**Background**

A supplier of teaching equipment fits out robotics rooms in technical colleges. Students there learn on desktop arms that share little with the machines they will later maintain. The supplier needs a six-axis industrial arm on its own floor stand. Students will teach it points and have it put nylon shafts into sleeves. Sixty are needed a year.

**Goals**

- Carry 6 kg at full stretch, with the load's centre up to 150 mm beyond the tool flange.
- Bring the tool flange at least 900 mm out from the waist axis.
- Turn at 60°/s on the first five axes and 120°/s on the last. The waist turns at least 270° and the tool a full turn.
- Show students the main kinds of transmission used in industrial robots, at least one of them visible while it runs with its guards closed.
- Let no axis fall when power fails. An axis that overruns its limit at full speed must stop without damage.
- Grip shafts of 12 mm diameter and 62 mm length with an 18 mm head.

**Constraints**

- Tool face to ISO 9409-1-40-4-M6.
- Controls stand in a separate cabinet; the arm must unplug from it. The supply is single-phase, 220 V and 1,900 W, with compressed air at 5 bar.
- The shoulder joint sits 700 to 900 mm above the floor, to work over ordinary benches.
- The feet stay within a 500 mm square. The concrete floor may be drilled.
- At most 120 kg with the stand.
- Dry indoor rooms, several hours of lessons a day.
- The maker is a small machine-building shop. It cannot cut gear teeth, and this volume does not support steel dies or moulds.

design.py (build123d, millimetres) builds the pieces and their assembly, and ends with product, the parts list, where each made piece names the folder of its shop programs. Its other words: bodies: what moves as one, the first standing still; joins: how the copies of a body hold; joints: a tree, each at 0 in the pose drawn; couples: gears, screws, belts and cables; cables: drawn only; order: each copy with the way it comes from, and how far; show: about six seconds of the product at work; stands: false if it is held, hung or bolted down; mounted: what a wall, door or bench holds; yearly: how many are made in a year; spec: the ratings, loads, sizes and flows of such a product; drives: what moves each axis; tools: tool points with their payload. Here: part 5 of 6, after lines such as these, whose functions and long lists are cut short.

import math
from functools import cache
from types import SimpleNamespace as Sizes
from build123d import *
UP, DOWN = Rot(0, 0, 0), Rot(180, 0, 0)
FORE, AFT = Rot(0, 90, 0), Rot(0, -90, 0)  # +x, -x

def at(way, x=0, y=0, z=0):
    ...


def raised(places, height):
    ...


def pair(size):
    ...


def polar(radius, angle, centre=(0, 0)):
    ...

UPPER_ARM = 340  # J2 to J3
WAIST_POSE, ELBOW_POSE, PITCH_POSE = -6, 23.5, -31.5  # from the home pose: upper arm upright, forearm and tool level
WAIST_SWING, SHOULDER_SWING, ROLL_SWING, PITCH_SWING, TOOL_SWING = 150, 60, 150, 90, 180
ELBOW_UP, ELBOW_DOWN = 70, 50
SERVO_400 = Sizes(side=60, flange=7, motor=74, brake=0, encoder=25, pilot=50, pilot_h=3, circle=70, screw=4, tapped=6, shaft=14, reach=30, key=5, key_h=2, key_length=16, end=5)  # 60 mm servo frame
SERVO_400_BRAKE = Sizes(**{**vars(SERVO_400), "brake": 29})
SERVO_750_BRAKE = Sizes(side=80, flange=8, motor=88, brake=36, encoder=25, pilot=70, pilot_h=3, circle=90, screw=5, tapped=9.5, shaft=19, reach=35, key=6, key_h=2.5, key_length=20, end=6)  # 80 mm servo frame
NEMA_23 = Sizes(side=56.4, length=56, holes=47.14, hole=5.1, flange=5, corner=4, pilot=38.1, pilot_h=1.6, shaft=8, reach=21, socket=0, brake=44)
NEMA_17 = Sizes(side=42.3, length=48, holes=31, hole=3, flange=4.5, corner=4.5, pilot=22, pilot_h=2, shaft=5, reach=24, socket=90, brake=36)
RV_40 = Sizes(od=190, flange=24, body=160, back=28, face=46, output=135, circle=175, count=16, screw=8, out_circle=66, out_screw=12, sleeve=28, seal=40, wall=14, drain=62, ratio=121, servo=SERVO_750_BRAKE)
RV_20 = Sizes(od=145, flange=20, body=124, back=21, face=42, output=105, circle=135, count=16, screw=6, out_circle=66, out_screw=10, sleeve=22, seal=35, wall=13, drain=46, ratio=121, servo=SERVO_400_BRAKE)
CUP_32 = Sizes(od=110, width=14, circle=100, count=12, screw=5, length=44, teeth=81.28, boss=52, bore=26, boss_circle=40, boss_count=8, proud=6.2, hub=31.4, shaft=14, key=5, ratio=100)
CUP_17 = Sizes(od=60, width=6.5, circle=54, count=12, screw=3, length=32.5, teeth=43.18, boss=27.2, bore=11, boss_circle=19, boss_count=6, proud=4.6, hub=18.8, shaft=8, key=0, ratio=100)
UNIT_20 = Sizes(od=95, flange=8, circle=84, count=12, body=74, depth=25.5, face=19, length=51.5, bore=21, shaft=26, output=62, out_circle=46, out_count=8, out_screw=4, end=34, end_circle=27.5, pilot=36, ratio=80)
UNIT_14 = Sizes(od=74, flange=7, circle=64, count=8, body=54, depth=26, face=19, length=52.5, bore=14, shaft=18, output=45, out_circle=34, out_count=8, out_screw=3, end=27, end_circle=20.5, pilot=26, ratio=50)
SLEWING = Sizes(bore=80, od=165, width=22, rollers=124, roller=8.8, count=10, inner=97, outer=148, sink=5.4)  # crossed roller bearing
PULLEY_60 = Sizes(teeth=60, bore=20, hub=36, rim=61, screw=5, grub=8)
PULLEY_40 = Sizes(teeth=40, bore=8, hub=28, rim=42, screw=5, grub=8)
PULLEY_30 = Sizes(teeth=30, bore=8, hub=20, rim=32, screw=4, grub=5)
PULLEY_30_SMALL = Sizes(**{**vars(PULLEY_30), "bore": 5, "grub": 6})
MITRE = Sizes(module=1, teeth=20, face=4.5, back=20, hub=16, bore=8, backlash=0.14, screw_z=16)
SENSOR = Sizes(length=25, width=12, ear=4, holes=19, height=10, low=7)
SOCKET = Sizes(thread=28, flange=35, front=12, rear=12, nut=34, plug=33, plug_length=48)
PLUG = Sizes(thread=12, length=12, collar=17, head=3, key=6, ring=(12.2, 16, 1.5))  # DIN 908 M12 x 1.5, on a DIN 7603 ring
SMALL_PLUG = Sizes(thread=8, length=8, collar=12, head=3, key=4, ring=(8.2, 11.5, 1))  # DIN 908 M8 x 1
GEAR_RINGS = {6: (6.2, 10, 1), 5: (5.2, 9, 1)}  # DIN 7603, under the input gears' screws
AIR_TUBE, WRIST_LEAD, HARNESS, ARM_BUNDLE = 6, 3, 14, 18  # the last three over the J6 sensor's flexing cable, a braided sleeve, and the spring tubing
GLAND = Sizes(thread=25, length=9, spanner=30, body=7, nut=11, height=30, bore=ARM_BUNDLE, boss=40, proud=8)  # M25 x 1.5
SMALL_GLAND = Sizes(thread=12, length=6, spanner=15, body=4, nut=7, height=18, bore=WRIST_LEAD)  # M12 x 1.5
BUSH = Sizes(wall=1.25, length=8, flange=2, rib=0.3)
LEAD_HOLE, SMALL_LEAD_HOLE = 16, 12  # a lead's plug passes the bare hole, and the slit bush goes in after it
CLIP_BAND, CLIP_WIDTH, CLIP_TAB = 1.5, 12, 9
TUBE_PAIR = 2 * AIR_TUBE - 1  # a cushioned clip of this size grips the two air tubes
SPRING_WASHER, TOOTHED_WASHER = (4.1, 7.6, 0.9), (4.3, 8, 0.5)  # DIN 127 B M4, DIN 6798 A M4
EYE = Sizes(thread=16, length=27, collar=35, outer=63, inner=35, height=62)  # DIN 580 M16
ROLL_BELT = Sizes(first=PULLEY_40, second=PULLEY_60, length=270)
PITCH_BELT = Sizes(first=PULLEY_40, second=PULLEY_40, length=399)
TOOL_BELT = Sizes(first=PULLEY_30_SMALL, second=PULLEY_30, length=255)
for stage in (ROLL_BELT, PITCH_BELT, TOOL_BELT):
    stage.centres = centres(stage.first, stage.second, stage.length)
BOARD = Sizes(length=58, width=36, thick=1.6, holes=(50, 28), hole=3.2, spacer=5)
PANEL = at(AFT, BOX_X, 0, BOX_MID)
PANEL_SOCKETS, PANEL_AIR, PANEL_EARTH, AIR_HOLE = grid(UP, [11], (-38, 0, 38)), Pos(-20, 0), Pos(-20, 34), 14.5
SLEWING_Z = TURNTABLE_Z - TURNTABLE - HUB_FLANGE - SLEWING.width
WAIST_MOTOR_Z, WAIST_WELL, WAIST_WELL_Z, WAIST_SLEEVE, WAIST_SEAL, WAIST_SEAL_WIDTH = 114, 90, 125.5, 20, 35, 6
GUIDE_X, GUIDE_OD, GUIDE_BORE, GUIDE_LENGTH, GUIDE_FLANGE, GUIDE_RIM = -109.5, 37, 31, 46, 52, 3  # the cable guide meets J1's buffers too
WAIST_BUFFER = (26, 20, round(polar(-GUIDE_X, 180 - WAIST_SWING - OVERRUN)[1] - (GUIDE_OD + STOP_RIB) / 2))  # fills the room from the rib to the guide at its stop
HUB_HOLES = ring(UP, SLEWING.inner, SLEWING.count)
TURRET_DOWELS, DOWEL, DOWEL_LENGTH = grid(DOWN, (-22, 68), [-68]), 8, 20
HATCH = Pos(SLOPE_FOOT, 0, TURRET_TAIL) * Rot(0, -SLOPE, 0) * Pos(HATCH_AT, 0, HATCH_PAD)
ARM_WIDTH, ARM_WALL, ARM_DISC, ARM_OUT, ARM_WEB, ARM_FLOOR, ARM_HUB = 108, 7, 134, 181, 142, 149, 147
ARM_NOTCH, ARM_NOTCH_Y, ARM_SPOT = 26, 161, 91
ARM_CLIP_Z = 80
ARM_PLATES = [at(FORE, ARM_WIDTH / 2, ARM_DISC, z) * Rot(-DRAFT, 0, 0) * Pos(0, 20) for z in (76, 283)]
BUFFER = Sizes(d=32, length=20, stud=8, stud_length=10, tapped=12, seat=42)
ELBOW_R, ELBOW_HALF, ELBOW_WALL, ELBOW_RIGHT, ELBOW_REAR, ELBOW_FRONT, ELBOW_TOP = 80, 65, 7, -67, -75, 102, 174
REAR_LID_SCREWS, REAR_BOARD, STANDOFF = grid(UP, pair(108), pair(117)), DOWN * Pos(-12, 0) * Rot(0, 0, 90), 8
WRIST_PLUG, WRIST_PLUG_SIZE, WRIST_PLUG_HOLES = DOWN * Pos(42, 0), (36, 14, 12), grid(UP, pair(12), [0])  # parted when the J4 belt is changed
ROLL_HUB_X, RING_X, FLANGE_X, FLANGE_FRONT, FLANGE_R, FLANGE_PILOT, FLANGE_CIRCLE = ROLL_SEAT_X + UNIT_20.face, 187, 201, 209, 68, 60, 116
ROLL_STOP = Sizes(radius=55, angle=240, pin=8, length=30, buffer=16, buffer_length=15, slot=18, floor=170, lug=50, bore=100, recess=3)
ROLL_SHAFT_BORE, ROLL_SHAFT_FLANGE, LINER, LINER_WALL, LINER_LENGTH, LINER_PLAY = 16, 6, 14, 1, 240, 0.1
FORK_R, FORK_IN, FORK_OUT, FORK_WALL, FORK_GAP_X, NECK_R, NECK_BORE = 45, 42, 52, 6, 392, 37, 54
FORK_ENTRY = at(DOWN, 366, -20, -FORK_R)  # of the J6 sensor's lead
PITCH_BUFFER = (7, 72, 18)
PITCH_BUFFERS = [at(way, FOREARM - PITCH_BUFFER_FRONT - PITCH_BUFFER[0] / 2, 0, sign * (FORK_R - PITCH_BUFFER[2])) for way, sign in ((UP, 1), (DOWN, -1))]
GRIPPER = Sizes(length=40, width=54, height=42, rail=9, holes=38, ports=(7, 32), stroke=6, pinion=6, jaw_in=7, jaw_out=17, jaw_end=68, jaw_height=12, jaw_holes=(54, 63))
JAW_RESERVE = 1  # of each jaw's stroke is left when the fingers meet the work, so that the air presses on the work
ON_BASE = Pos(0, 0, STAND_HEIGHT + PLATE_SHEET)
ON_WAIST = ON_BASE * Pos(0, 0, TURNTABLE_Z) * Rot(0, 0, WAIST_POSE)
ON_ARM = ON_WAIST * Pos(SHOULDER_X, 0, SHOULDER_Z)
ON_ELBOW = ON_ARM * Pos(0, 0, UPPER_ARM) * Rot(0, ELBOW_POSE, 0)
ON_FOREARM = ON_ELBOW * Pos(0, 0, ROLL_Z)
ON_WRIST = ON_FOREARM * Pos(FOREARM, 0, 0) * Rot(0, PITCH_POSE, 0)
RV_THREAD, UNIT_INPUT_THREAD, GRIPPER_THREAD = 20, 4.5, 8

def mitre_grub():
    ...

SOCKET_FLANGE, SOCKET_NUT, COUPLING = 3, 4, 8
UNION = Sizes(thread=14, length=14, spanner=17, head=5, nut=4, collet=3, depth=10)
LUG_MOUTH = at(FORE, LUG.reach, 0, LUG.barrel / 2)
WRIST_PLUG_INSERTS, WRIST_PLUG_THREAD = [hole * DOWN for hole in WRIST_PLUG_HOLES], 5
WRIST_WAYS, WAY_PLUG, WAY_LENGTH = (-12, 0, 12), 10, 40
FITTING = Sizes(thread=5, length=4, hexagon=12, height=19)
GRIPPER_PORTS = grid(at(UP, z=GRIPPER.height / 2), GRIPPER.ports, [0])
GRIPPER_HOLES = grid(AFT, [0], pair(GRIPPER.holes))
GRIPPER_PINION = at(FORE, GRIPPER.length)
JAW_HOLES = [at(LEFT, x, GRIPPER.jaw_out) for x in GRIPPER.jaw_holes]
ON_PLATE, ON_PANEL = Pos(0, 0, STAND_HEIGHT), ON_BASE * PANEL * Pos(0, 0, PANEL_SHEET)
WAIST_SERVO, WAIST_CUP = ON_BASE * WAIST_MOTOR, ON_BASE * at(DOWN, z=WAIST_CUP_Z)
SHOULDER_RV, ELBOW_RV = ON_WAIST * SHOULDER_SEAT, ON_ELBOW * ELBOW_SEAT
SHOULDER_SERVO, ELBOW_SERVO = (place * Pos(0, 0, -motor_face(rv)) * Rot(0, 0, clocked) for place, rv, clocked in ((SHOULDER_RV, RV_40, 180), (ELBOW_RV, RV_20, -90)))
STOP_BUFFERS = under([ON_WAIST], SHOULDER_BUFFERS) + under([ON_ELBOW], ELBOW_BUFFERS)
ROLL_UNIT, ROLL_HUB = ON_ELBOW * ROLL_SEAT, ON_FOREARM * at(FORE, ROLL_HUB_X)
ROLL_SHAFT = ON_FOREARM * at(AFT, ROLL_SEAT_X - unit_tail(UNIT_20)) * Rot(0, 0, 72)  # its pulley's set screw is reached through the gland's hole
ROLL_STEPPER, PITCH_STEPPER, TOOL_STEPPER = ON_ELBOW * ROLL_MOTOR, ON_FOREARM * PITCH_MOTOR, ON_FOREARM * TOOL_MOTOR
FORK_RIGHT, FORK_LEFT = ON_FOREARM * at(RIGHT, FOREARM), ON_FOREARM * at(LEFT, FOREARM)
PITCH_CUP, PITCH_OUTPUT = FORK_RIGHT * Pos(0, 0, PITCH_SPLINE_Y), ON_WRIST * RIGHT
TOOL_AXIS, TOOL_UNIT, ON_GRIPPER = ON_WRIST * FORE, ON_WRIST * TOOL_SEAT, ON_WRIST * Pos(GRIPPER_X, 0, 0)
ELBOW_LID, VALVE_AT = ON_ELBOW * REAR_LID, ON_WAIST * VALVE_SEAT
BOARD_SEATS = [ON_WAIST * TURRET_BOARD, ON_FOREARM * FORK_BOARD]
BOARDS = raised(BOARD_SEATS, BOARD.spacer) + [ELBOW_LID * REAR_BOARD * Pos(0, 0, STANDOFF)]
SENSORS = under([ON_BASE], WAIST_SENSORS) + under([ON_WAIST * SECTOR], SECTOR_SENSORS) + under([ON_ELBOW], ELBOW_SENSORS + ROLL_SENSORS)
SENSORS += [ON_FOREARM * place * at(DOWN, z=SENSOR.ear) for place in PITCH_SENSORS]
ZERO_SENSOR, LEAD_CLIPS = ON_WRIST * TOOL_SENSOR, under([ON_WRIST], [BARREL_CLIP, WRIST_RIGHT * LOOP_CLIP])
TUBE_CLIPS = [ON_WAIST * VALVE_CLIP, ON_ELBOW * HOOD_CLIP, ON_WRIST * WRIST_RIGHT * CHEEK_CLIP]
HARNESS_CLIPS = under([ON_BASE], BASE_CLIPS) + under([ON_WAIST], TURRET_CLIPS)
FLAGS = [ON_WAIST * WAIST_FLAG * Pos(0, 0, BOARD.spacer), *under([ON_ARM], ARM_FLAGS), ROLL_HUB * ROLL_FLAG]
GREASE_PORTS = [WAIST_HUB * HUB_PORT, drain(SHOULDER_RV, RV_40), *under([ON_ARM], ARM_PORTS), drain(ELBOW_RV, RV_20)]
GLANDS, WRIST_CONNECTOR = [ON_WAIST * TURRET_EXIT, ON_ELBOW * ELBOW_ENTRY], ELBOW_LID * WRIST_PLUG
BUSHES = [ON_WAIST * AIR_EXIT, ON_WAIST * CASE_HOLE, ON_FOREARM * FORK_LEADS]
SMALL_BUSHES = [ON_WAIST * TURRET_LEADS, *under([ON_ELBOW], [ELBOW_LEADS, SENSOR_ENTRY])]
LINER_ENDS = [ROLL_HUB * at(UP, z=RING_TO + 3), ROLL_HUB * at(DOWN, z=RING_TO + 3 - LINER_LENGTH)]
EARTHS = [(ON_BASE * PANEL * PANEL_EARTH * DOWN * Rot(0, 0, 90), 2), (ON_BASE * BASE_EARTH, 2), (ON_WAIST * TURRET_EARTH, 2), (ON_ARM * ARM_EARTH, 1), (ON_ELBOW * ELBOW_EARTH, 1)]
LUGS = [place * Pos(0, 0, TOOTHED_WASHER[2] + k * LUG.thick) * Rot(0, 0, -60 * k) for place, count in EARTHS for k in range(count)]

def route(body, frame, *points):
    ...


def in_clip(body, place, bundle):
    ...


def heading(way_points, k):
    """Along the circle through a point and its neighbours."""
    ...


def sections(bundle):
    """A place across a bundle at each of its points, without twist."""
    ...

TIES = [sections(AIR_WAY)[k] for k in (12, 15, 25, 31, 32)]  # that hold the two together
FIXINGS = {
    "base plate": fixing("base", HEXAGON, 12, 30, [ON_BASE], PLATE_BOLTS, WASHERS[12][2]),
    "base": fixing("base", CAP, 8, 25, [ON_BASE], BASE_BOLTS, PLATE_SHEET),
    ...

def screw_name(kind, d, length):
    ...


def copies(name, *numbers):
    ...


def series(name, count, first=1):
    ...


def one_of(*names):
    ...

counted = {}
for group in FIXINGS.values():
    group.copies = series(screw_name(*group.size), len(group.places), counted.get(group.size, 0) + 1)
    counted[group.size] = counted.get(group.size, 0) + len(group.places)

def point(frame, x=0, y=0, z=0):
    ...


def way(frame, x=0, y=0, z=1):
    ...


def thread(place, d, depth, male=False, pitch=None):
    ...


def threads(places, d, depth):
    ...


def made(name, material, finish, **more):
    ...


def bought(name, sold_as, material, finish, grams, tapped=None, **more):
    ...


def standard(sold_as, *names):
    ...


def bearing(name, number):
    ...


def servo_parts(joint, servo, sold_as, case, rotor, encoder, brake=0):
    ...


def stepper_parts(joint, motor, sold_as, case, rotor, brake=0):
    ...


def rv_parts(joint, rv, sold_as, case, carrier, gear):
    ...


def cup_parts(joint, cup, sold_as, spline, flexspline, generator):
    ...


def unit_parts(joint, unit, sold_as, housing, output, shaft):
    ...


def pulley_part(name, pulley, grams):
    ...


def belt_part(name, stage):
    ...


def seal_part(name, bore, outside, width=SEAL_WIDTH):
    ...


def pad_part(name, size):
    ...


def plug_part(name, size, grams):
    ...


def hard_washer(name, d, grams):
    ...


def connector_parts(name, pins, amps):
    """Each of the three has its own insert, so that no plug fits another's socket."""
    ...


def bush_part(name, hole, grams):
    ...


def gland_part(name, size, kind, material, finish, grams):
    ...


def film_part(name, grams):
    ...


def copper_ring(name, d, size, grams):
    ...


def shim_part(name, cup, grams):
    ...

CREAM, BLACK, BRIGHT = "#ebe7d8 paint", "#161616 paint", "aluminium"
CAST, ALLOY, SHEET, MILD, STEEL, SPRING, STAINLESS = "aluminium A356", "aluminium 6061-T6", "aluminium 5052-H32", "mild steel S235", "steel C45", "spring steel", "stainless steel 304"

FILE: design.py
SLEWING_NAME, THIN_NAME = "crossed roller bearing with mounting holes, 80 x 165 x 22, static 50.9 kN", "thin section bearing 50 x 65 x 7, radial, 6.1 kN"
GRIPPER_NAME = "air gripper: cylinder with rack and pinion, two parallel jaws, stroke 12, 42 N at 5 bar"
SPACER_NAME, CONNECTORS = "aluminium round spacer M3 x 5, plain, outside 6", ("Power", "Encoder", "Signal")
BRAKED_STEPPER = "stepper motor NEMA 23 with socket, 56 x 56, D shaft 8, 1.2 N m, 2.8 A, with 24 V power-off brake of 0.5 N m"
MITRE_NAME = "mitre gear, module 1, 20 teeth, bore 8, hardened steel"
pieces = {
    **made("Stand top", MILD, BLACK), **made("Leg", MILD, BLACK), **made("Top rail", MILD, BLACK), **made("Low rail", MILD, BLACK), **made("Foot", MILD, BLACK),
    **made("Base plate", MILD, BLACK), **made("Base", CAST, CREAM), **made("Connector panel", SHEET, CREAM),
    **made("Seal sleeve", STEEL, "ground steel"), **made("End washer", MILD, "zinc steel"), **made("Waist clamp ring", STEEL, "blackened steel"), **made("Waist hub", STEEL, "blackened steel"),
    **made("Motor flange", ALLOY, BRIGHT), **made("Turntable", CAST, CREAM), **made("Cable guide", STEEL, "blackened steel"),
    **made("Turret", CAST, CREAM), **made("Turret hatch", SHEET, CREAM), **made("Turret cover", CAST, CREAM), **made("Turret pane", "acrylic", "clear"), **made("Sensor plate", MILD, BLACK),
    **made("Upper arm", CAST, CREAM), **made("Arm cover", SHEET, CREAM), **made("Arm plate", SHEET, BRIGHT),
    **made("Elbow housing", CAST, CREAM), **made("Elbow cover", CAST, CREAM), **made("Elbow lid", SHEET, CREAM),
    **made("Motor plate", MILD, "zinc steel"), **made("Small motor plate", MILD, "zinc steel"),
    **made("Roll shaft", STEEL, "bright steel"), **made("Roll hub", ALLOY, BLACK), **made("Cable liner", ALLOY, BRIGHT),
    **made("Forearm", CAST, CREAM), **made("Motor lid", SHEET, BRIGHT), **made("Belt cover", CAST, CREAM), **made("Belt window", "acrylic", "clear"),
    **made("Pitch trunnion", STEEL, "blackened steel"), **made("Pitch cap", ALLOY, BRIGHT), **made("Pitch shaft", STEEL, "bright steel"), **made("Pitch clamp ring", STEEL, "blackened steel"),
    **made("Pulley spacer", STEEL, "bright steel"), **made("Pivot trunnion", STEEL, "blackened steel"), **made("Pivot shim", STAINLESS, "bright steel"), **made("Cross shaft", STEEL, "bright steel"),
    **made("Wrist housing", ALLOY, CREAM), **made("Right cheek", ALLOY, CREAM), **made("Left cheek", ALLOY, CREAM),
    **made("Tool shaft", STEEL, "bright steel"), **made("Tool flange", STEEL, "zinc steel"), **made("Tool vane", MILD, CREAM), **made("Tool stem", ALLOY, BRIGHT),
    **made("Gripper holder", ALLOY, BRIGHT), **made("Finger", ALLOY, BRIGHT),
    **made("Sensor flag", SPRING, "zinc steel"), **made("Junction board", "FR4", "green"),
    **servo_parts("Waist", SERVO_400, "AC servo motor 60 frame, 400 W, 1.27 N m, 3000 rpm, 220 V, 2.8 A, with encoder", 900, 320, 80),
    **servo_parts("Shoulder", SERVO_750_BRAKE, "AC servo motor 80 frame, 750 W, 2.39 N m, 3000 rpm, 220 V, 4.4 A, with encoder and 24 V power-off brake", 1600, 700, 100, 700),
    **servo_parts("Elbow", SERVO_400_BRAKE, "AC servo motor 60 frame, 400 W, 1.27 N m, 3000 rpm, 220 V, 2.8 A, with encoder and 24 V power-off brake", 900, 330, 80, 400),
    **stepper_parts("Roll", NEMA_23, BRAKED_STEPPER, 520, 190, 250), **stepper_parts("Pitch", NEMA_23, BRAKED_STEPPER, 520, 190, 250),
    **stepper_parts("Tool", NEMA_17, "stepper motor NEMA 17 with socket, 42 x 48, D shaft 5, 0.55 N m, 2 A, with 24 V power-off brake of 0.2 N m", 290, 80, 160),
    **rv_parts("Shoulder", RV_40, "cycloidal RV reducer 40E with main bearings, 121 to 1, 412 N m", 3300, 5850, 150),
    **rv_parts("Elbow", RV_20, "cycloidal RV reducer 20E with main bearings, 121 to 1, 167 N m", 1600, 3010, 90),
    **cup_parts("Waist", CUP_32, "strain wave reducer, cup component set 32, 100 to 1, 137 N m, wave generator with Oldham hub", 445, 178, 267),
    **cup_parts("Pitch", CUP_17, "strain wave reducer, cup component set 17, 100 to 1, 24 N m, wave generator with Oldham hub", 75, 30, 45),
    **unit_parts("Roll", UNIT_20, "strain wave reducer, hollow unit 20, 80 to 1, 34 N m, bore 21", 938, 276, 120),
    **unit_parts("Tool", UNIT_14, "strain wave reducer, hollow unit 14, 50 to 1, 5.4 N m, bore 14", 483, 142, 74),
    **bought("Waist bearing outer ring", SLEWING_NAME, "bearing steel", "bright steel", 1479),
    **bought("Waist bearing inner ring", SLEWING_NAME, "bearing steel", "bright steel", 1121, threads(raised(HUB_HOLES, SLEWING.width), 5, SLEWING.width)),
    **bought("Pitch bearing outer ring", THIN_NAME, "bearing steel", "bright steel", 34), **bought("Pitch bearing inner ring", THIN_NAME, "bearing steel", "bright steel", 18),
    **bearing("Roll", 6804), **bearing("Tip", 684), **bearing("Pivot", 6805), **bearing("Shaft", 688), **bearing("Tool", 6000),  # all bearings are of the sealed kind
    **seal_part("Waist seal", WAIST_SLEEVE, WAIST_SEAL, WAIST_SEAL_WIDTH), **seal_part("Shoulder seal", RV_40.sleeve, RV_40.seal), **seal_part("Elbow seal", RV_20.sleeve, RV_20.seal),
    **standard("ORING 86x2", "Waist O-ring"), **standard("ORING 156x2", "Shoulder O-ring"), **standard("ORING 120x2", "Elbow O-ring"), **standard("ORING 36x2.5", "Hub O-ring"),
    **plug_part("Grease plug", PLUG, 13.4), **plug_part("Drain plug", SMALL_PLUG, 5.1), **copper_ring("Drain ring", SMALL_PLUG.thread, SMALL_PLUG.ring, 0.45),
    **copper_ring("Plug ring", PLUG.thread, PLUG.ring, 1.12), **copper_ring("Shoulder gear ring", 6, GEAR_RINGS[6], 0.43), **copper_ring("Elbow gear ring", 5, GEAR_RINGS[5], 0.38),
    **shim_part("Waist shim", CUP_32, 1.6), **shim_part("Pitch shim", CUP_17, 0.5),
    **hard_washer("Shoulder washer", 12, 6.3), **hard_washer("Elbow washer", 10, 3.6), **hard_washer("Turntable washer", 5, 2.4), **hard_washer("Turret washer", 8, 9.1),
    **pad_part("Waist buffer", WAIST_BUFFER), **pad_part("Pitch buffer", PITCH_BUFFER),
    **bought("Stop buffer", f"polyurethane buffer {BUFFER.d} x {BUFFER.length}, 90 Shore A, bonded to a steel plate with a stud M{BUFFER.stud} x {BUFFER.stud_length}", "rubber", "black rubber", 32,
             [thread(UP, BUFFER.stud, BUFFER.stud_length, True)]),
    **bought("Roll buffer", f"polyurethane buffer tube, 90 Shore A, {ROLL_STOP.pin} x {ROLL_STOP.buffer}, cut to {ROLL_STOP.buffer_length}", "rubber", "black rubber", 2.7),
    **pulley_part("Pulley 40", PULLEY_40, 48), **pulley_part("Pulley 60", PULLEY_60, 85), **pulley_part("Pulley 30", PULLEY_30, 24), **pulley_part("Motor pulley 30", PULLEY_30_SMALL, 26),
    **belt_part("Roll belt", ROLL_BELT), **belt_part("Pitch belt", PITCH_BELT), **belt_part("Tool belt", TOOL_BELT),
    **bought("Driving mitre gear", MITRE_NAME, STEEL, "blackened steel", 16, [thread(mitre_grub(), 4, (MITRE.hub - MITRE.bore) / 2)]),
    **bought("Driven mitre gear", MITRE_NAME, STEEL, "blackened steel", 16, [thread(mitre_grub(), 4, (MITRE.hub - MITRE.bore) / 2)]),
    **bought("Key 5x5", "parallel key DIN6885 A 5 x 5 x 16, steel C45", STEEL, "bright steel", 2.9), **bought("Key 6x6", "parallel key DIN6885 A 6 x 6 x 20, steel C45", STEEL, "bright steel", 5.3),
    **bought("Gripper body", GRIPPER_NAME, "aluminium", BRIGHT, 210, threads(GRIPPER_HOLES, 5, GRIPPER_THREAD) + threads(GRIPPER_PORTS, FITTING.thread, FITTING.length + 1)),
    **bought("Gripper jaw", GRIPPER_NAME, "stainless steel", "bright steel", 20, threads(JAW_HOLES, 4, GRIPPER.jaw_out - GRIPPER.jaw_in)),
    **bought("Gripper pinion", GRIPPER_NAME, "stainless steel", "bright steel", 2),
    **bought("Air fitting", "push-in pneumatic fitting M5, 6 mm tube, straight, 10 bar", "brass", "nickel", 7, [thread(UP, FITTING.thread, FITTING.length, True)]),
    **bought("Air valve", "solenoid valve 5/2, 24 V, 1.2 W, spring return, push-in ports for 6 mm tube, 7 bar", "aluminium", "grey plastic", 65),
    **bought("Limit sensor", "convergent reflective photoelectric sensor, 1 to 4 mm, top view, 24 V, 15 mA, NPN, dark-on (normally closed), with lead", "ABS", "black plastic", 6),
    **bought("Wrist sensor", "convergent reflective photoelectric sensor, 1 to 4 mm, side view, 24 V, 15 mA, NPN, with flexing lead", "ABS", "black plastic", 5),
    **connector_parts("Power", 24, 10), **connector_parts("Encoder", 20, 5), **connector_parts("Signal", 35, 5),
    **bought("Socket nut", "ring nut M28 x 1 for a panel socket", "zinc", "nickel", 8, [thread(DOWN, SOCKET.thread, SOCKET_NUT, pitch=1)]),
    **bought("Wrist connector", "feed-through block for three keyed round connectors, 6 pins each, with their plugs, 60 V, 4 A", "PA6", "black plastic", 22, threads(WRIST_PLUG_INSERTS, 3, WRIST_PLUG_THREAD)),
    **gland_part("Gland", GLAND, f"nickel-plated brass, with earthing ferrule, for {ARM_BUNDLE} mm metal conduit", "brass", "nickel", 95),
    **gland_part("Small gland", SMALL_GLAND, "nylon, for a cable of 3 to 7 mm", "PA6", "light grey plastic", 4),
    **bought("Earth lug", "bare ring terminal 2.5 mm2, M4", "copper, tinned", "tin", 1.2), **bought("Spring washer", "spring lock washer M4, DIN 127 B, 4.1 x 7.6 x 0.9", "steel", "zinc steel", 0.19),
    **bought("Toothed washer", "toothed lock washer M4, DIN 6798 A, 4.3 x 8 x 0.5", "stainless steel", "bright steel", 0.14),
    **bought("Air union", "push-in bulkhead union M14 x 1, 6 mm tube, 10 bar", "brass", "nickel", 24, [thread(UP, UNION.thread, UNION.length, True, 1)]),
    **bought("Union nut", "hex lock nut M14x1, 17 across flats, 4 high", "brass", "nickel", 3.3, [thread(DOWN, UNION.thread, UNION.nut, pitch=1)]),
    **bought("Hole plug", "ribbed hole plug 12 mm, flat head 15.5", "LDPE", "#ebe7d8 plastic", 0.5, flexible=True),
    **bought("Eye bolt", "eye bolt DIN580 M16, 700 kg, steel C15E, zinc-plated", "steel", "zinc steel", 273, [thread(UP, EYE.thread, EYE.length, True)]),
    **bought("Practice shaft", "nylon practice shaft 12 x 62, with a head", "PA6", "white plastic", 12, prop=True),  # the work, held by the fingers
    **bought("Harness clip", f"cushioned cable clamp, P shape, {HARNESS} mm, M5", "steel", "zinc steel", 8), **bought("Arm clip", f"bare steel conduit clamp, P shape, {ARM_BUNDLE} mm, M4", "steel", "zinc steel", 11),
    **bought("Tube clip", f"cushioned cable clamp, P shape, {TUBE_PAIR} mm, M4", "steel", "zinc steel", 6), **bought("Lead clip", f"nylon cable clamp, P shape, {WRIST_LEAD} mm, M3", "PA6", "white plastic", 0.6),
    **film_part("Pedestal film", 28), **film_part("Wall film", 52), **film_part("Floor film", 6.7), **bought("Cable tie", "cable tie 2.5 x 100, nylon, 80 N", "PA6", "black plastic", 0.3, flexible=True),

    **bush_part("Bush", LEAD_HOLE, 1), **bush_part("Guide bush", GUIDE_BORE, 2), **bush_part("Liner bush", LINER - 2 * LINER_WALL, 0.7), **bush_part("Small bush", SMALL_LEAD_HOLE, 0.7),
    **bought("Board spacer", SPACER_NAME, "aluminium", "plain aluminium", 0.27), **bought("Flag spacer", SPACER_NAME, "aluminium", "plain aluminium", 0.27),
    **bought("Standoff", f"brass hexagon spacer M3 x {STANDOFF}, tapped through", "brass", "brass", 1.4, [thread(at(UP, z=STANDOFF), 3, STANDOFF)]),
    **standard("ISO7089 M12", "Washer M12"), **standard("ISO4032 M4", "Earth nut"), **standard(f"ISO2338 {DOWEL}x{DOWEL_LENGTH}", "Turret dowel"), **standard("ISO2338 6x12", "Flange dowel", "Hub dowel"),
    **standard(f"ISO2338 {ROLL_STOP.pin}x{ROLL_STOP.length}", "Roll stop pin"),
    # Cap screws are class 12.9, and every screw but the earth screws is set with medium thread locker
    **{screw_name(*size): {"bought": "{} M{}x{}".format(*size), "finish": "zinc steel"} for size in counted},
}

bodies = {
    "base": one_of("Base"),
    "waist rotor": one_of("Waist rotor", "Key 5x5", "Seal sleeve", "Waist wave generator", "End washer"),
    "turret": one_of("Waist flexspline", "Waist shim", "Waist clamp ring", "Waist bearing inner ring", "Waist hub", "Hub dowel", "Turntable", "Cable guide", "Turret", "Turret hatch", "Turret cover", "Turret pane", "Sensor plate", "Air valve",
                     "Shoulder servo", "Shoulder brake", "Shoulder encoder", "Shoulder seal", "Shoulder reducer case", "Shoulder O-ring", "Sensor flag", "Junction board", "Gland", "Small bush")
    + series("Turret dowel", 2) + series("Eye bolt", 2) + series("Hole plug", 3) + copies("Limit sensor", 3, 4) + series("Board spacer", 4) + series("Flag spacer", 2) + series("Bush", 2)
    + series("Grease plug", 2) + series("Plug ring", 2) + copies("Harness clip", 3, 4) + copies("Tube clip", 1) + copies("Earth lug", 5, 6) + copies("Spring washer", 3) + copies("Toothed washer", 3)
    + series("Stop buffer", 2) + series("Turntable washer", 8) + series("Turret washer", 6) + series("Guide bush", 2),
    "shoulder rotor": one_of("Shoulder rotor", "Key 6x6", "Shoulder input gear", "Shoulder gear ring"),
    "upper arm": one_of("Shoulder reducer carrier", "Upper arm", "Arm cover", "Elbow reducer carrier") + series("Sensor flag", 3, 2) + series("Arm clip", 2)
    + series("Hub O-ring", 2) + copies("Grease plug", 3, 4) + copies("Plug ring", 3, 4) + copies("Earth lug", 7) + copies("Spring washer", 4) + copies("Toothed washer", 4, 6, 7)
    + series("Shoulder washer", 6) + series("Elbow washer", 6) + series("Arm plate", 2),
    "elbow": one_of("Elbow reducer case", "Elbow seal", "Elbow servo", "Elbow brake", "Elbow encoder", "Elbow housing", "Elbow cover", "Elbow lid", "Roll stepper", "Roll brake", "Motor plate", "Roll belt",
                    "Roll bearing outer ring", "Roll reducer housing", "Elbow O-ring", "Wrist connector") + copies("Tube clip", 2) + series("Standoff", 4) + series("Limit sensor", 4, 5) + copies("Junction board", 3)
    + copies("Grease plug", 5) + copies("Plug ring", 5) + copies("Gland", 2) + series("Small bush", 2, 2) + copies("Earth lug", 8) + copies("Spring washer", 5) + copies("Toothed washer", 5)
    + copies("Stop buffer", 3, 4),
    "elbow rotor": one_of("Elbow rotor", "Elbow input gear", "Elbow gear ring") + copies("Key 5x5", 2),
    "roll rotor": one_of("Roll rotor", "Pulley 40"),
    "roll input": one_of("Pulley 60", "Roll shaft", "Roll bearing inner ring", "Roll reducer input"),
    "forearm": one_of("Roll reducer output", "Roll hub", "Cable liner", "Forearm", "Motor lid", "Pitch stepper", "Pitch brake", "Pitch belt", "Pitch trunnion", "Pitch cap", "Pitch circular spline", "Pitch bearing inner ring",
                      "Pivot bearing inner ring", "Tool stepper", "Tool brake", "Small motor plate", "Tool belt", "Pivot trunnion", "Pivot shim", "Roll stop pin", "Roll buffer", "Small gland")
    + copies("Motor plate", 2) + series("Belt cover", 2) + series("Belt window", 2) + series("Shaft bearing outer ring", 3) + copies("Limit sensor", 9, 10) + copies("Sensor flag", 5)
    + copies("Junction board", 2) + series("Board spacer", 4, 5) + series("Liner bush", 2) + copies("Bush", 3) + series("Pitch buffer", 2),
    "pitch rotor": one_of("Pitch rotor") + copies("Pulley 40", 2),
    "pitch input": one_of("Pitch shaft", "Pitch wave generator", "Tip bearing inner ring", "Shaft bearing inner ring", "Pulley spacer") + copies("Pulley 40", 3),
    "tool rotor": one_of("Tool rotor", "Motor pulley 30"),
    "cross shaft": one_of("Cross shaft", "Pulley 30", "Driving mitre gear") + copies("Shaft bearing inner ring", 2, 3) + copies("Pulley spacer", 2),
    "wrist": one_of("Wrist housing", "Right cheek", "Left cheek", "Pitch flexspline", "Pitch shim", "Pitch clamp ring", "Tip bearing outer ring", "Pitch bearing outer ring", "Pivot bearing outer ring",
                    "Tool bearing outer ring", "Tool reducer housing", "Wrist sensor") + copies("Tube clip", 3) + series("Lead clip", 2),
    "tool input": one_of("Tool shaft", "Driven mitre gear", "Tool bearing inner ring", "Tool reducer input"),
    "tool": one_of("Tool reducer output", "Tool flange", "Tool vane", "Flange dowel", "Tool stem", "Gripper holder", "Gripper body", "Practice shaft") + series("Air fitting", 2),
    "gripper pinion": one_of("Gripper pinion"),
    "left jaw": one_of("Gripper jaw", "Finger"),
    "right jaw": copies("Gripper jaw", 2) + copies("Finger", 2),
}
for group in FIXINGS.values():
    bodies[group.link] += group.copies
for (link, _), tie in zip(TIES, series("Cable tie", len(TIES))):
    bodies[link].append(tie)

LEGS = series("Leg", 4)
RAIL_LEGS = [(0, 1), (0, 2), (2, 3), (1, 3)]
joins = [
    *[[leg, other, "weld"] for leg, foot in zip(LEGS, series("Foot", 4)) for other in (foot, "Stand top-1")],
    *[[rail, LEGS[k], "weld"] for name in ("Top rail", "Low rail") for rail, ends in zip(series(name, 4), RAIL_LEGS) for k in ends],
    *[[rail, "Stand top-1", "weld"] for rail in series("Top rail", 4)],
    *[[pin, "Turntable-1", "press"] for pin in series("Turret dowel", 2)],
    *[[plug, "Turret-1", "press"] for plug in series("Hole plug", 3)],
    *[[copy, wall, "press"] for copy, wall in zip(series("Bush", 3), one_of("Turret", "Turret cover", "Forearm"))], *[[copy, "Cable liner-1", "press"] for copy in series("Liner bush", 2)],
    ["Small bush-1", "Turret-1", "press"], *[[copy, "Elbow housing-1", "press"] for copy in series("Small bush", 2, 2)], *[[copy, "Cable guide-1", "press"] for copy in series("Guide bush", 2)],
    ["Hub dowel-1", "Waist hub-1", "press"], ["Roll stop pin-1", "Roll hub-1", "press"],
    ["Waist seal-1", "Motor flange-1", "press"], ["Shoulder seal-1", "Turret-1", "press"], ["Elbow seal-1", "Elbow housing-1", "press"],
    ["Roll bearing outer ring-1", "Elbow housing-1", "press"], ["Tool bearing inner ring-1", "Tool shaft-1", "press"],
    ["Shaft bearing outer ring-1", "Pitch cap-1", "press"], *[[race, "Pivot trunnion-1", "press"] for race in copies("Shaft bearing outer ring", 2, 3)],
    ["Flange dowel-1", "Tool flange-1", "press"],
    # Retaining compound holds the liner and the inner rings that slide a long way onto their shafts, and keeps J1's grease from creeping under the sleeve; silicone holds the windows.
    ["Seal sleeve-1", "Waist rotor-1", "glue"], ["Cable liner-1", "Roll hub-1", "glue"], ["Roll bearing inner ring-1", "Roll shaft-1", "glue"],
    *[[race, "Pitch shaft-1", "glue"] for race in one_of("Tip bearing inner ring", "Shaft bearing inner ring")], *[[race, "Cross shaft-1", "glue"] for race in copies("Shaft bearing inner ring", 2, 3)],
    *[[window, cover, "glue"] for window, cover in zip(series("Belt window", 2), series("Belt cover", 2))],
    # The buffers of J1, J4 and J5 are bonded to the faces that they press on.
    *[[pad, "Base-1", "glue"] for pad in series("Waist buffer", 2)], ["Roll buffer-1", "Roll stop pin-1", "glue"], *[[pad, "Forearm-1", "glue"] for pad in series("Pitch buffer", 2)],
    *[[film, "Base-1", "glue"] for film in one_of("Pedestal film", "Wall film") + series("Floor film", 2)],
]


def hinge(name, on, moves, frame, span=None):
    """A hinge about a place's z axis."""
    return {"name": name, "type": "hinge", "on": on, "moves": moves, "at": point(frame), "axis": way(frame), **({"range": list(span)} if span else {})}


def swing(half, pose=0):
    return -half - pose, half - pose


JAW_OPEN = GRIPPER.stroke - JAW_RESERVE
joints = [
    hinge("waist", "base", "turret", ON_BASE * Pos(0, 0, SLEWING_Z + SLEWING.width / 2), swing(WAIST_SWING, WAIST_POSE)),
    hinge("shoulder", "turret", "upper arm", SHOULDER_RV, swing(SHOULDER_SWING)),
    hinge("elbow", "upper arm", "elbow", ELBOW_RV, (-ELBOW_UP - ELBOW_POSE, ELBOW_DOWN - ELBOW_POSE)),
    hinge("roll", "elbow", "forearm", ROLL_UNIT, swing(ROLL_SWING)),
    hinge("pitch", "forearm", "wrist", FORK_LEFT, swing(PITCH_SWING, PITCH_POSE)),
    hinge("tool", "wrist", "tool", TOOL_UNIT, swing(TOOL_SWING)),
    # With no work between them, the jaws close by JAW_RESERVE more
    *[{"name": f"{name} jaw", "type": "slide", "on": "tool", "moves": f"{name} jaw", "at": point(ON_GRIPPER, GRIPPER.length, sign * (GRIPPER.jaw_in + JAW_RESERVE)), "axis": way(ON_GRIPPER, 0, sign, 0), "range": [0, JAW_OPEN]}
      for name, sign in (("left", 1), ("right", -1))],
    hinge("gripper pinion", "tool", "gripper pinion", ON_GRIPPER * GRIPPER_PINION * DOWN),
    hinge("waist rotor", "base", "waist rotor", WAIST_SERVO),
    hinge("shoulder rotor", "turret", "shoulder rotor", SHOULDER_SERVO),
    hinge("elbow rotor", "elbow", "elbow rotor", ELBOW_SERVO),
    hinge("roll input", "elbow", "roll input", ROLL_UNIT),
    hinge("roll rotor", "elbow", "roll rotor", ROLL_STEPPER * DOWN),
    hinge("pitch input", "forearm", "pitch input", PITCH_CUP * DOWN),
    hinge("pitch rotor", "forearm", "pitch rotor", PITCH_STEPPER * DOWN),
    hinge("tool input", "wrist", "tool input", TOOL_UNIT),
    hinge("cross shaft", "wrist", "cross shaft", FORK_LEFT * Pos(0, 0, FORK_IN)),
    hinge("tool rotor", "forearm", "tool rotor", TOOL_STEPPER),
]


def geared(follows, drive, ratio, *between):
    return {"follows": follows, "drive": drive, "ratio": ratio, "between": one_of(*between), "unit": True}


couples = [
    geared("waist rotor", "waist", -CUP_32.ratio, "Waist wave generator", "Waist flexspline"),
    geared("shoulder rotor", "shoulder", RV_40.ratio, "Shoulder input gear", "Shoulder reducer carrier"),
    geared("elbow rotor", "elbow", -RV_20.ratio, "Elbow input gear", "Elbow reducer carrier"),
    geared("roll input", "roll", -UNIT_20.ratio, "Roll reducer input", "Roll reducer output"),
    {"follows": "roll rotor", "drive": "roll input", "between": ["Pulley 40-1", "Pulley 60-1"], "belt": "Roll belt-1"},
    geared("pitch input", "pitch", -CUP_17.ratio, "Pitch wave generator", "Pitch flexspline"),
    {"follows": "pitch rotor", "drive": "pitch input", "between": ["Pulley 40-2", "Pulley 40-3"], "belt": "Pitch belt-1"},
    geared("tool input", "tool", -UNIT_14.ratio, "Tool reducer input", "Tool reducer output"),
    {"follows": "cross shaft", "drive": "tool input", "ratio": -1, "between": ["Driving mitre gear-1", "Driven mitre gear-1"]},
    # The cross shaft also turns with the pitch, degree for degree, which the controller allows for
    {"follows": "tool rotor", "drive": "cross shaft", "between": ["Motor pulley 30-1", "Pulley 30-1"], "belt": "Tool belt-1"},
    geared("gripper pinion", "left jaw", 360 / (math.pi * GRIPPER.pinion), "Gripper pinion", "Gripper jaw"),
    {"follows": "right jaw", "drive": "gripper pinion", "ratio": math.pi * GRIPPER.pinion / 360, "between": ["Gripper jaw-2", "Gripper pinion-1"], "unit": True},
]

# Servos: motor torque x ratio x 0.7 (strain wave) or 0.8 (RV). Steppers: a third of the holding torque, or the reducer's rating if that is less.
drives = [
    {"joint": "waist", "by": one_of("Waist servo", "Waist rotor"), "rated": 89, "peak": 265, "speed": 60},
    {"joint": "shoulder", "by": one_of("Shoulder servo", "Shoulder rotor"), "rated": 230, "peak": 690, "speed": 60, "brake": True},
    {"joint": "elbow", "by": one_of("Elbow servo", "Elbow rotor"), "rated": 123, "peak": 365, "speed": 60, "brake": True},
    {"joint": "roll", "by": one_of("Roll stepper", "Roll rotor"), "rated": 32, "peak": 49, "speed": 60, "brake": True},
    {"joint": "pitch", "by": one_of("Pitch stepper", "Pitch rotor"), "rated": 24, "peak": 42, "speed": 60, "brake": True},
    {"joint": "tool", "by": one_of("Tool stepper", "Tool rotor"), "rated": 5.4, "peak": 9, "speed": 120, "brake": True, "with": "pitch"},
    {"joint": "left jaw", "by": one_of("Gripper body", "Gripper jaw"), "rated": 42, "peak": 42, "speed": 50},
]


# ---- Order of assembly
def put(names, frame, travel):
    """Copies that come in along a place's z axis."""
    return {"put": [names] if isinstance(names, str) else names, "from": way(frame), "travel": travel}


def screw_in(name, travel=60):
    return put(FIXINGS[name].copies, FIXINGS[name].places[0], travel)


def start(*names):
    return {"put": list(names)}


def aside(name, frame, travel, *steps):
    """A group that is built on the bench, and then comes in."""
    return [{"group": name, "steps": list(steps)}, put(f"@{name}", frame, travel)]


def rings(name, number=1):
    return [f"{name} bearing {which} ring-{number}" for which in ("outer", "inner")]


def belt_on(name):
    # A belt goes on with its second pulley, the motor slid in, and is tensioned by the motor's slots
    return {"put": one_of(name), "in_place": "wound"}


def earth_steps(number, travel):
    first, frame = sum(count for _, count in EARTHS[:number]) + 1, EARTHS[number][0]
    return [put(copy, frame, travel) for copy in copies("Toothed washer", number + 1) + series("Earth lug", EARTHS[number][1], first) + copies("Spring washer", number + 1)]


def plug_steps(number, travel):
    return [put(f"{name}-{number + 1}", GREASE_PORTS[number], travel) for name in ("Plug ring", "Grease plug")]


def sealed_reducer(joint, frame, travel):
    return aside(f"{joint} reducer", frame, travel, start(*one_of(f"{joint} reducer case", f"{joint} reducer carrier")), put(f"{joint} O-ring-1", frame * DOWN, 40))


def buffer_steps(*numbers):
    return [put(f"Stop buffer-{number + 1}", STOP_BUFFERS[number], 20) for number in numbers]


def stepper_steps(joint, frame, plate, pulley):
    motor = one_of(*(name for name in (f"{joint} stepper", f"{joint} brake", f"{joint} rotor") if name in pieces))
    return [start(*motor), put(plate, frame, 40), screw_in(f"{joint.lower()} stepper", 120), put(pulley, frame, 40), screw_in(f"{joint.lower()} motor pulley", 30)]


def geared_servo(joint, frame, key):
    motor = one_of(*(f"{joint} {part}" for part in ("servo", "brake", "encoder", "rotor")))
    return aside(f"{joint} motor", frame * DOWN, 260, start(*motor), put(key, frame * FORE, 40), put(f"{joint} input gear-1", frame, 60), put(f"{joint} gear ring-1", frame, 20), screw_in(f"{joint.lower()} gear"))


stand_steps = [
    start("Stand top-1"), put(LEGS, DOWN, 40), put(series("Top rail", 4), DOWN, 400), put(series("Low rail", 4), DOWN, 120), put(series("Foot", 4), DOWN, 30),
]
film_steps = [
    *[{**put(film, UP, 200), "turn": {"at": point(ON_BASE), "axis": way(ON_BASE), "angle": angle}} for film, angle in zip(series("Floor film", 2), pair(30))],  # down beside the stop rib, and round under it
    *[{"put": [film], "in_place": "wound"} for film in one_of("Pedestal film", "Wall film")],
]
base_steps = [
    *aside("base", UP, 60,
           start("Base-1"), *film_steps, put(series("Waist buffer", 2), UP, 60), put(series("Harness clip", 2), UP, 200), screw_in("base clips", 200), *earth_steps(1, 200), screw_in("base earth", 200),
           put("Waist circular spline-1", UP, 90), screw_in("waist spline", 90),
           *aside("waist bearing", UP, 80, start(*rings("Waist")), *aside("waist hub", UP, 40, start("Waist hub-1"), put("Hub dowel-1", UP, 20)), screw_in("waist hub"),
                  put("Waist shim-1", DOWN, 20), put("Waist flexspline-1", DOWN, 30), put("Waist clamp ring-1", DOWN, 50), screw_in("waist flexspline"), *plug_steps(0, 30)),
           screw_in("waist bearing"), put(copies("Limit sensor", 1, 2), UP, 30), screw_in("waist sensors"),
           # The wave generator goes in last, on its motor, and is turned as it enters the flexspline.
           *aside("waist motor", DOWN, 170, start(*one_of("Waist servo", "Waist encoder", "Waist rotor")), put("Seal sleeve-1", UP, 40),
                  *aside("motor flange", UP, 50, start("Motor flange-1"), put("Waist seal-1", UP, 20), put("Waist O-ring-1", UP, 20), put("Drain ring-1", DOWN, 20), put("Drain plug-1", DOWN, 20)),
                  screw_in("waist servo", 130),
                  put("Key 5x5-1", WAIST_SERVO * FORE, 40), put("Waist wave generator-1", UP, 40), put("End washer-1", UP, 20), screw_in("waist generator", 30)),
           screw_in("motor flange", 130),
           *aside("panel", PANEL, 40, start("Connector panel-1"), put(one_of(*(f"{name} socket" for name in CONNECTORS)), PANEL, 30), put(series("Socket nut", 3), PANEL * DOWN, 30), put("Air union-1", PANEL, 30),
                  put("Union nut-1", PANEL * DOWN, 30), screw_in("panel earth", 30), *earth_steps(0, 30), put("Earth nut-1", PANEL * DOWN, 30)),
           screw_in("panel"), put("Base plate-1", DOWN, 30), screw_in("base")),
    put(series("Washer M12", 4), UP, 30), screw_in("base plate"),
]
turret_steps = [
    *aside("turret", UP, 70,
           start("Turntable-1"), put(series("Turret dowel", 2), UP, 30), put("Cable guide-1", UP, 70), screw_in("cable guide"), put("Guide bush-1", UP, 20), put("Guide bush-2", DOWN, 20),
           put(series("Flag spacer", 2), DOWN, 20), put("Sensor flag-1", DOWN, 20), screw_in("waist flag"),
           put(series("Turntable washer", 8), UP, 20), put("Turret-1", UP, 30), put(series("Turret washer", 6), DOWN, 20), screw_in("turret")),
    screw_in("turntable", 320), put(series("Hole plug", 3), UP, 30), put(series("Eye bolt", 2), UP, 50), put("Bush-1", UP, 30), *earth_steps(2, 200), screw_in("turret earth", 200),
    {"put": copies("Harness clip", 3, 4), "path": [way(ON_WAIST, z=10), way(ON_WAIST, 40, 0, 0), way(ON_WAIST, z=260)]}, screw_in("turret clips", 200), put("Gland-1", GLANDS[0], 50), put("Small bush-1", GLANDS[0], 40),
    put("Shoulder seal-1", SHOULDER_RV, 110), *sealed_reducer("Shoulder", SHOULDER_RV, 100), screw_in("shoulder reducer", 80), *plug_steps(1, 150),
    *geared_servo("Shoulder", SHOULDER_SERVO, "Key 6x6-1"), screw_in("shoulder servo", 190),
    put("Sensor plate-1", SHOULDER_RV, 40), screw_in("sensor plate"), put(copies("Limit sensor", 3, 4), SHOULDER_RV, 40), screw_in("shoulder sensors"),
    put("Turret hatch-1", ON_WAIST * HATCH, 12), screw_in("hatch", 20),
    *aside("turret cover", BOARD_SEATS[0], 70, start("Turret cover-1"), put("Air valve-1", VALVE_AT, 20), screw_in("valve"), put("Tube clip-1", VALVE_AT, 20), screw_in("valve clip"), put("Bush-2", BUSHES[1], 50)),
    screw_in("turret cover"),
    put(series("Board spacer", 4), BOARD_SEATS[0], 60), put("Junction board-1", BOARD_SEATS[0], 60), screw_in("turret board"),
    put("Turret pane-1", BOARD_SEATS[0], 50), screw_in("pane"),
    *aside("upper arm", SHOULDER_RV, 60, start("Upper arm-1"), put(series("Sensor flag", 3, 2), FLAGS[1], 20), screw_in("arm flags"),
           put(copies("Toothed washer", 6, 7), SHOULDER_RV, 50), put(series("Arm clip", 2), SHOULDER_RV, 50), screw_in("arm clips"), *earth_steps(3, 50), screw_in("arm earth"), put(series("Hub O-ring", 2), FLAGS[1], 20),
           put(series("Arm plate", 2), ON_ARM * ARM_PLATES[0], 20), screw_in("arm plates", 20)),
    put(series("Shoulder washer", 6), SHOULDER_RV, 60), screw_in("shoulder output", 80), *plug_steps(2, 60), *buffer_steps(0, 1),
]
elbow_steps = [
    *aside("elbow", ELBOW_RV * DOWN, 60,
           start("Elbow housing-1"), put("Elbow seal-1", ELBOW_RV, 100), *sealed_reducer("Elbow", ELBOW_RV, 90), screw_in("elbow reducer", 80), *plug_steps(4, 140),
           put("Small bush-2", SMALL_BUSHES[1], 80), put("Small bush-3", SMALL_BUSHES[2], 100), put("Tube clip-2", TUBE_CLIPS[1], 20), screw_in("hood clip", 30),
           *aside("roll reducer", ROLL_UNIT, 240, start(*one_of("Roll reducer housing", "Roll reducer output", "Roll reducer input")), put("Roll shaft-1", ROLL_SHAFT, 30), screw_in("roll shaft", 170)),
           screw_in("roll reducer"), put(rings("Roll"), ROLL_SHAFT, 100), *earth_steps(4, 90), screw_in("elbow earth", 90),
           *geared_servo("Elbow", ELBOW_SERVO, "Key 5x5-2"), screw_in("elbow servo", 170), put("Elbow cover-1", ELBOW_RV * DOWN, 40), screw_in("elbow cover"),
           *aside("roll motor", ROLL_STEPPER, 180, *stepper_steps("Roll", ROLL_STEPPER, "Motor plate-1", "Pulley 40-1")),
           screw_in("roll plate", 100), put("Pulley 60-1", ROLL_SHAFT, 90), screw_in("roll pulley", 80), belt_on("Roll belt"), put("Gland-2", GLANDS[1], 110),
           put(copies("Limit sensor", 5, 6), ELBOW_RV, 40), screw_in("elbow sensors"), put(copies("Limit sensor", 7, 8), ROLL_UNIT, 40), screw_in("roll sensors")),
    put(series("Elbow washer", 6), ELBOW_RV, 60), screw_in("elbow output", 80), *plug_steps(3, 60), *buffer_steps(2, 3), put("Arm cover-1", ELBOW_RV, 30), screw_in("arm cover"),
    *aside("roll hub", ROLL_UNIT, 260, start("Roll hub-1"), put("Cable liner-1", ROLL_SHAFT, 50), put("Sensor flag-5", FLAGS[4], 30), screw_in("roll flag"),
           put("Roll stop pin-1", ROLL_UNIT, 40), put("Roll buffer-1", ROLL_SHAFT, 30)),
    screw_in("roll hub"),
    put("Liner bush-1", LINER_ENDS[0], 30), put("Liner bush-2", LINER_ENDS[1], 60),
    *aside("elbow lid", ELBOW_LID, 40, start("Elbow lid-1"), put(series("Standoff", 4), BOARDS[2], 20), screw_in("standoffs"), put("Junction board-3", BOARDS[2], 20), screw_in("elbow board"),
           put("Wrist connector-1", WRIST_CONNECTOR, 20), screw_in("wrist connector")),
    screw_in("elbow lid"),
]
wrist_steps = [
    put("Forearm-1", ROLL_UNIT, 30), screw_in("forearm", 300), put("Bush-3", BUSHES[2], 30),
    *[put(copy, ON_FOREARM * place, 30) for copy, place in zip(series("Pitch buffer", 2), PITCH_BUFFERS)],
    put("Small gland-1", ON_FOREARM * FORK_ENTRY, 30), put(copies("Limit sensor", 9, 10), FORK_LEFT, 30), screw_in("pitch sensors"),
    *aside("wrist", ROLL_UNIT, 110,
           start("Wrist housing-1"),
           *aside("tool reducer", TOOL_AXIS, 150, start("Tool shaft-1"), put(one_of("Tool reducer housing", "Tool reducer output", "Tool reducer input"), TOOL_AXIS, 30), screw_in("tool shaft", 90),
                  put(rings("Tool"), TOOL_AXIS * DOWN, 60), put("Driven mitre gear-1", TOOL_AXIS * DOWN, 30), screw_in("tool gear", 30)),
           screw_in("tool reducer"), put(rings("Pitch"), FORK_RIGHT, 30), put("Right cheek-1", FORK_RIGHT, 30), screw_in("right cheek"),
           put(rings("Pivot"), FORK_LEFT, 30), put("Left cheek-1", FORK_LEFT, 30), screw_in("left cheek"), put("Wrist sensor-1", FORK_LEFT, 30), screw_in("tool sensor"),
           put("Tube clip-3", TUBE_CLIPS[2], 20), screw_in("cheek clip", 30), put("Lead clip-1", LEAD_CLIPS[0], 20), screw_in("barrel clip", 30), put("Lead clip-2", LEAD_CLIPS[1], 20), screw_in("loop clip", 30)),
    put("Pitch trunnion-1", FORK_RIGHT, 50), put("Pitch circular spline-1", FORK_RIGHT, 30), screw_in("pitch spline"), put("Pitch shim-1", FORK_RIGHT, 50), put("Pitch flexspline-1", FORK_RIGHT, 50),
    put("Pitch clamp ring-1", FORK_RIGHT, 50), screw_in("pitch flexspline"),
    *aside("pitch generator", FORK_RIGHT, 50, start("Pitch shaft-1"), put("Pitch wave generator-1", FORK_LEFT, 40), screw_in("pitch generator", 30), put(rings("Tip"), FORK_LEFT, 20)),
    *aside("pitch cap", FORK_RIGHT, 50, start("Pitch cap-1"), put(rings("Shaft"), FORK_LEFT, 20)), screw_in("pitch cap"),
    put("Pulley spacer-1", FORK_RIGHT, 40), put("Pulley 40-3", FORK_RIGHT, 40), screw_in("pitch pulley", 40),
    put("Pivot shim-1", FORK_LEFT, 30),
    *aside("pivot", FORK_LEFT, 70, start("Pivot trunnion-1"), put(rings("Shaft", 2), FORK_RIGHT, 20), put(rings("Shaft", 3), FORK_LEFT, 20), put("Cross shaft-1", FORK_RIGHT, 90),
           put("Driving mitre gear-1", FORK_RIGHT, 30), screw_in("cross gear", 30), put("Pulley spacer-2", FORK_LEFT, 40)),
    screw_in("pivot"), put("Pulley 30-1", FORK_LEFT, 40), screw_in("tool pulley", 30),
    *aside("pitch motor", FORK_RIGHT, 120, *stepper_steps("Pitch", PITCH_STEPPER, "Motor plate-2", "Pulley 40-2")), screw_in("pitch plate"), belt_on("Pitch belt"),
    *aside("tool motor", FORK_LEFT, 110, *stepper_steps("Tool", TOOL_STEPPER, "Small motor plate-1", "Motor pulley 30-1")), screw_in("tool plate"), belt_on("Tool belt"),
    put(series("Board spacer", 4, 5), FORK_LEFT, 40), put("Junction board-2", FORK_LEFT, 40), screw_in("forearm board"), put("Motor lid-1", ON_FOREARM, 30), screw_in("motor lid", 30),
    *aside("right cover", FORK_RIGHT, 60, start("Belt cover-1"), put("Belt window-1", FORK_LEFT, 60)), screw_in("right belt cover"),
    *aside("left cover", FORK_LEFT, 60, start("Belt cover-2"), put("Belt window-2", FORK_RIGHT, 60)), screw_in("left belt cover"),
]
tool_steps = [
    *aside("tool flange", TOOL_AXIS, 30, start("Tool flange-1"), put("Flange dowel-1", TOOL_AXIS, 20), put("Tool vane-1", TOOL_AXIS * DOWN, 20), screw_in("tool vane")), screw_in("tool flange"),
    put("Tool stem-1", TOOL_AXIS, 30), screw_in("stem"),
    *aside("gripper", TOOL_AXIS, 40, start("Gripper body-1", "Gripper pinion-1", *series("Gripper jaw", 2)), put("Gripper holder-1", TOOL_AXIS * DOWN, 20), screw_in("gripper"), put(series("Air fitting", 2), ON_GRIPPER, 20),
           put("Finger-1", FORK_LEFT, 30), screw_in("left finger"), put("Finger-2", FORK_RIGHT, 30), screw_in("right finger")),
    screw_in("holder", 50), put("Practice shaft-1", ON_GRIPPER, 80), put(one_of(*(f"{name} plug" for name in CONNECTORS)), PANEL, 30),
    {"put": series("Cable tie", len(TIES)), "in_place": "tied"},
]


# ---- Cables
def beside(bundle, radius, angle):
    """One cable's place in a bundle."""
    return [(body, (frame * Pos(*polar(radius, angle))).position) for body, frame in sections(bundle)]


def laid(bundle, **leads):
    """The ways of leads of these diameters, side by side round the wall of a harness's sleeve."""
    radii = [(SLEEVE_BORE - d) / 2 for d in leads.values()]
    steps = [math.acos((a**2 + b**2 - (SLEEVE_BORE - a - b) ** 2) / (2 * a * b)) for a, b in zip(radii, radii[1:] + radii[:1])]
    return Sizes(**{name: beside(bundle, radii[k], 360 * sum(steps[:k]) / sum(steps)) for k, name in enumerate(leads)})


def cable(d, finish, *stretches):
    points = sum(stretches, [])
    return {"d": d, "finish": finish, "through": [[body, [round(v, 1) for v in spot], [round(v, 3) for v in heading(points, k)]] for k, (body, spot) in enumerate(points)]}


def mouth(body, place, lead_in=0):
    """A cable's end in a socket, and the straight length before it."""
    return route(body, place, *([(0, 0, lead_in)] if lead_in else []), (0, 0, 0))


def from_socket(number, angle):
    return route("base", ON_PANEL * PANEL_SOCKETS[number], (*polar(7, angle), -SOCKET.rear), (*polar(7, angle), -SOCKET.rear - 12))


def to_board(body, number, socket):
    return route(body, BOARDS[number], (*socket, BOARD.thick + 4), (*socket, BOARD.thick))


def from_sensor(body, place, way_out, height):
    return route(body, place, (0, way_out * SENSOR.width / 2, height), (0, way_out * (SENSOR.width / 2 + 2), height))


def to_lug(body, number, lead_in=4):
    return mouth(body, LUGS[number] * LUG_MOUTH, lead_in)


def through(body, place, wall, across=0):
    """A straight length in through a bush or a gland."""
    return route(body, place, (0, across, 8), (0, across, -wall - 3))


POWER, FEEDBACK, STEPPING, SIGNAL, EARTH, AIR = "#d2691e rubber", "#2e7d32 rubber", "#555555 rubber", "black rubber", "#c8c81e rubber", "#1d9fc4 plastic"
STEPPER_LEAD, TRUNK, ENCODER_LEAD, EARTH_LEAD, SENSOR_LEAD = 3.5, 3, 4.5, 3, 2.5  # twisted thin-wall ETFE cores; a braided sleeve or the spring tubing is their sheath
SMALL_POWER, BIG_POWER, SLEEVE_BORE = 6, 7, HARNESS - 0.5  # the servos' 220 V cables have a sheath of their own over the cores


def waist_loop(number, side_of):
    """Half of the harness, from the connector box to the top of the guide. From its clip it lies round the pedestal and turns back, so that it rolls with the waist."""
    turn_back = ((119, 116, 22), (125, 95, 22), (131, 74, 22), (135, 55, 24), (138, 37, 42), (135, 27, 80), (114, 31, 117), (87, 51, 131), (77, 82, 123))
    return (route("base", ON_BASE, (-162, 9 * side_of, 50), (-124, 28 * side_of, 36)) + in_clip("base", HARNESS_CLIPS[number], HARNESS)[::side_of]
            + route("base", ON_BASE, *[(*polar(radius, angle * side_of), z) for radius, angle, z in turn_back])
            + route("turret", ON_WAIST, *[(x, y * side_of, z) for x, y, z in ((-32, 70, -106), (-71, 47, -108), (-100, 19, -86))])
            + route("turret", ON_WAIST, *[(GUIDE_X, side_of * HARNESS / 2, z) for z in (-GUIDE_LENGTH, -GUIDE_LENGTH / 2, GUIDE_RIM + BUSH.flange)]))


# The harness passes J1 in two halves, one on each side of the pedestal: the arm's leads on the left, the turret's on the right.
# Each is 600 long from its clip to the guide, and bends at a radius of 50 as it stands, and of 42 at J1's end
LEFT_LOOP, RIGHT_LOOP = waist_loop(0, 1), waist_loop(1, -1)
TO_SHOULDER = route("turret", ON_WAIST, (-102, 8, 24), (-82, 13, 31), (-65, 24, 26)) + in_clip("turret", HARNESS_CLIPS[2], HARNESS)[::-1]
# The spring tubing hangs free for 470 at J2 and for 600 at J3, which keeps its bends over three diameters through their ranges
IN_GLAND, OVER_HUB, IN_CLIPS = [(0, 0, z) for z in (-GLAND.proud - ELBOW_WALL, GLAND.body, GLAND.height)], ARM_NOTCH_Y + ARM_BUNDLE / 2 + 1, ARM_FLOOR + TOOTHED_WASHER[2] + CLIP_BAND + ARM_BUNDLE / 2
CHANNEL = [(OVER_HUB, -44), (OVER_HUB, -10), (OVER_HUB - 3, 28), *[(IN_CLIPS, ARM_CLIP_Z + z) for z in (*pair(CLIP_WIDTH), 30)]]
SHOULDER_LOOP = (route("turret", GLANDS[0], *IN_GLAND) + route("turret", ON_WAIST, (-58, 184, 20), (-45, 226, -5), (-14, 255, -35), (33, 263, -53))
                 + route("upper arm", ON_ARM, (-48, 249, -213), (-14, 223, -185), (0, 197, -144), (2, 178, -96), *[(0, y, z) for y, z in CHANNEL]))
ELBOW_LOOP = (route("upper arm", ON_ARM * Pos(0, 0, UPPER_ARM), *[(0, y, -z) for y, z in CHANNEL[::-1]], (-17, 170, 100), (-56, 176, 145), (-99, 204, 175), (-119, 259, 186))
              + route("elbow", ON_ELBOW, (-156, 309, 122), (-98, 314, 122), (-53, 276, 127), (-31, 222, 135), (-26, 163, 143)) + route("elbow", GLANDS[1], *IN_GLAND[::-1]))
TO_THE_ELBOW = LEFT_LOOP + TO_SHOULDER + SHOULDER_LOOP + ELBOW_LOOP
TO_THE_TURRET = RIGHT_LOOP + route("turret", ON_WAIST, (-102, -12, 25), (-79, -25, 31)) + in_clip("turret", HARNESS_CLIPS[3], HARNESS)[::-1]
ARM_LEADS = laid(TO_THE_ELBOW, power=SMALL_POWER, trunk=TRUNK, encoder=ENCODER_LEAD, wrist_trunk=TRUNK, tool=STEPPER_LEAD, pitch=STEPPER_LEAD, earth=EARTH_LEAD, roll=STEPPER_LEAD)
SHOULDER_LEADS = laid(TO_THE_TURRET, power=BIG_POWER, encoder=ENCODER_LEAD, air=AIR_TUBE, trunk=TRUNK)
IN_THE_MIDDLE, AT_THE_GLAND = beside(TO_THE_ELBOW, 1, 180), len(LEFT_LOOP + TO_SHOULDER)  # of the arm's leads lie the turret's earth wire and, from there on, the upper arm's
THROUGH_ROLL = route("elbow", ON_FOREARM, (-49, -26, 0), (-50, -11, 0)) + route("forearm", ON_FOREARM, (-39, 0, 0), (-30, 0, 0), (FLANGE_X - 4, 0, 0), (FLANGE_X + 8, 0, 0), (238, 8, 0))

# The J6 sensor's lead is clipped on the barrel and under the right cheek, 57 or more from J5's axis and so outside the fork's reach.
# From there it hangs 250 long between the prongs' planes to a gland in the forearm
OVER_THE_WRIST = (route("wrist", ON_WRIST, (114, 46, 8), (110, 38, 28), (110, 22, 43)) + in_clip("wrist", LEAD_CLIPS[0], WRIST_LEAD)[::-1]
                  + route("wrist", ON_WRIST, (109, -25, 40), (106, -41, 23), (98, -47, 2), (84, -44, -15), (67, -46, -26), (59, -49, -38)) + in_clip("wrist", LEAD_CLIPS[1], WRIST_LEAD)
                  + route("wrist", ON_WRIST, (49, 2, -53)) + route("forearm", ON_FOREARM, (388, -2, -100), (371, -16, -84)) + route("forearm", ON_FOREARM * FORK_ENTRY, (0, 0, SMALL_GLAND.height), (0, 0, 0), (0, 0, -SMALL_GLAND.length)))


def wrist_cables(d, finish, socket, harness, place, *ending):
    """One from the base to the wrist connector, and one from there on."""
    x, y, z = WRIST_WAYS[place], WAY_LENGTH / 2, WRIST_PLUG_SIZE[2] / 2
    return [cable(d, finish, from_socket(2, socket), harness, route("elbow", ON_ELBOW, (-36, 45, 147 + x / 3)), route("elbow", WRIST_CONNECTOR, (x, -y - 15, z + 6), (x, -y - 3, z), (x, -y, z))),
            cable(d, finish, route("elbow", WRIST_CONNECTOR, (x, y, z), (x, y + 9, z - 1), (0.8 * x - 3, y + 21, z + 3), (0.4 * x - 9, y + 20, z + 16)), beside(THROUGH_ROLL, 2.2, 180 + 120 * place), *ending)]


def waist_sensor_lead(number, side_of):
    over_the_ear = route("base", SENSORS[number], *[(side_of * x, 0, z) for x, z in ((SENSOR.width / 2, 8.5), (14, 8.5), (23, 2))])
    rim = [(*polar(radius, side_of * angle), z) for radius, angle, z in ((139, 164, 160), (141, 164, 120), (142, 165, 90), (147, 167, 70))]
    return cable(SENSOR_LEAD, SIGNAL, over_the_ear, route("base", ON_BASE, *rim, (-180, 30 + 8 * side_of, 68)), from_socket(2, 90 * side_of)[::-1])
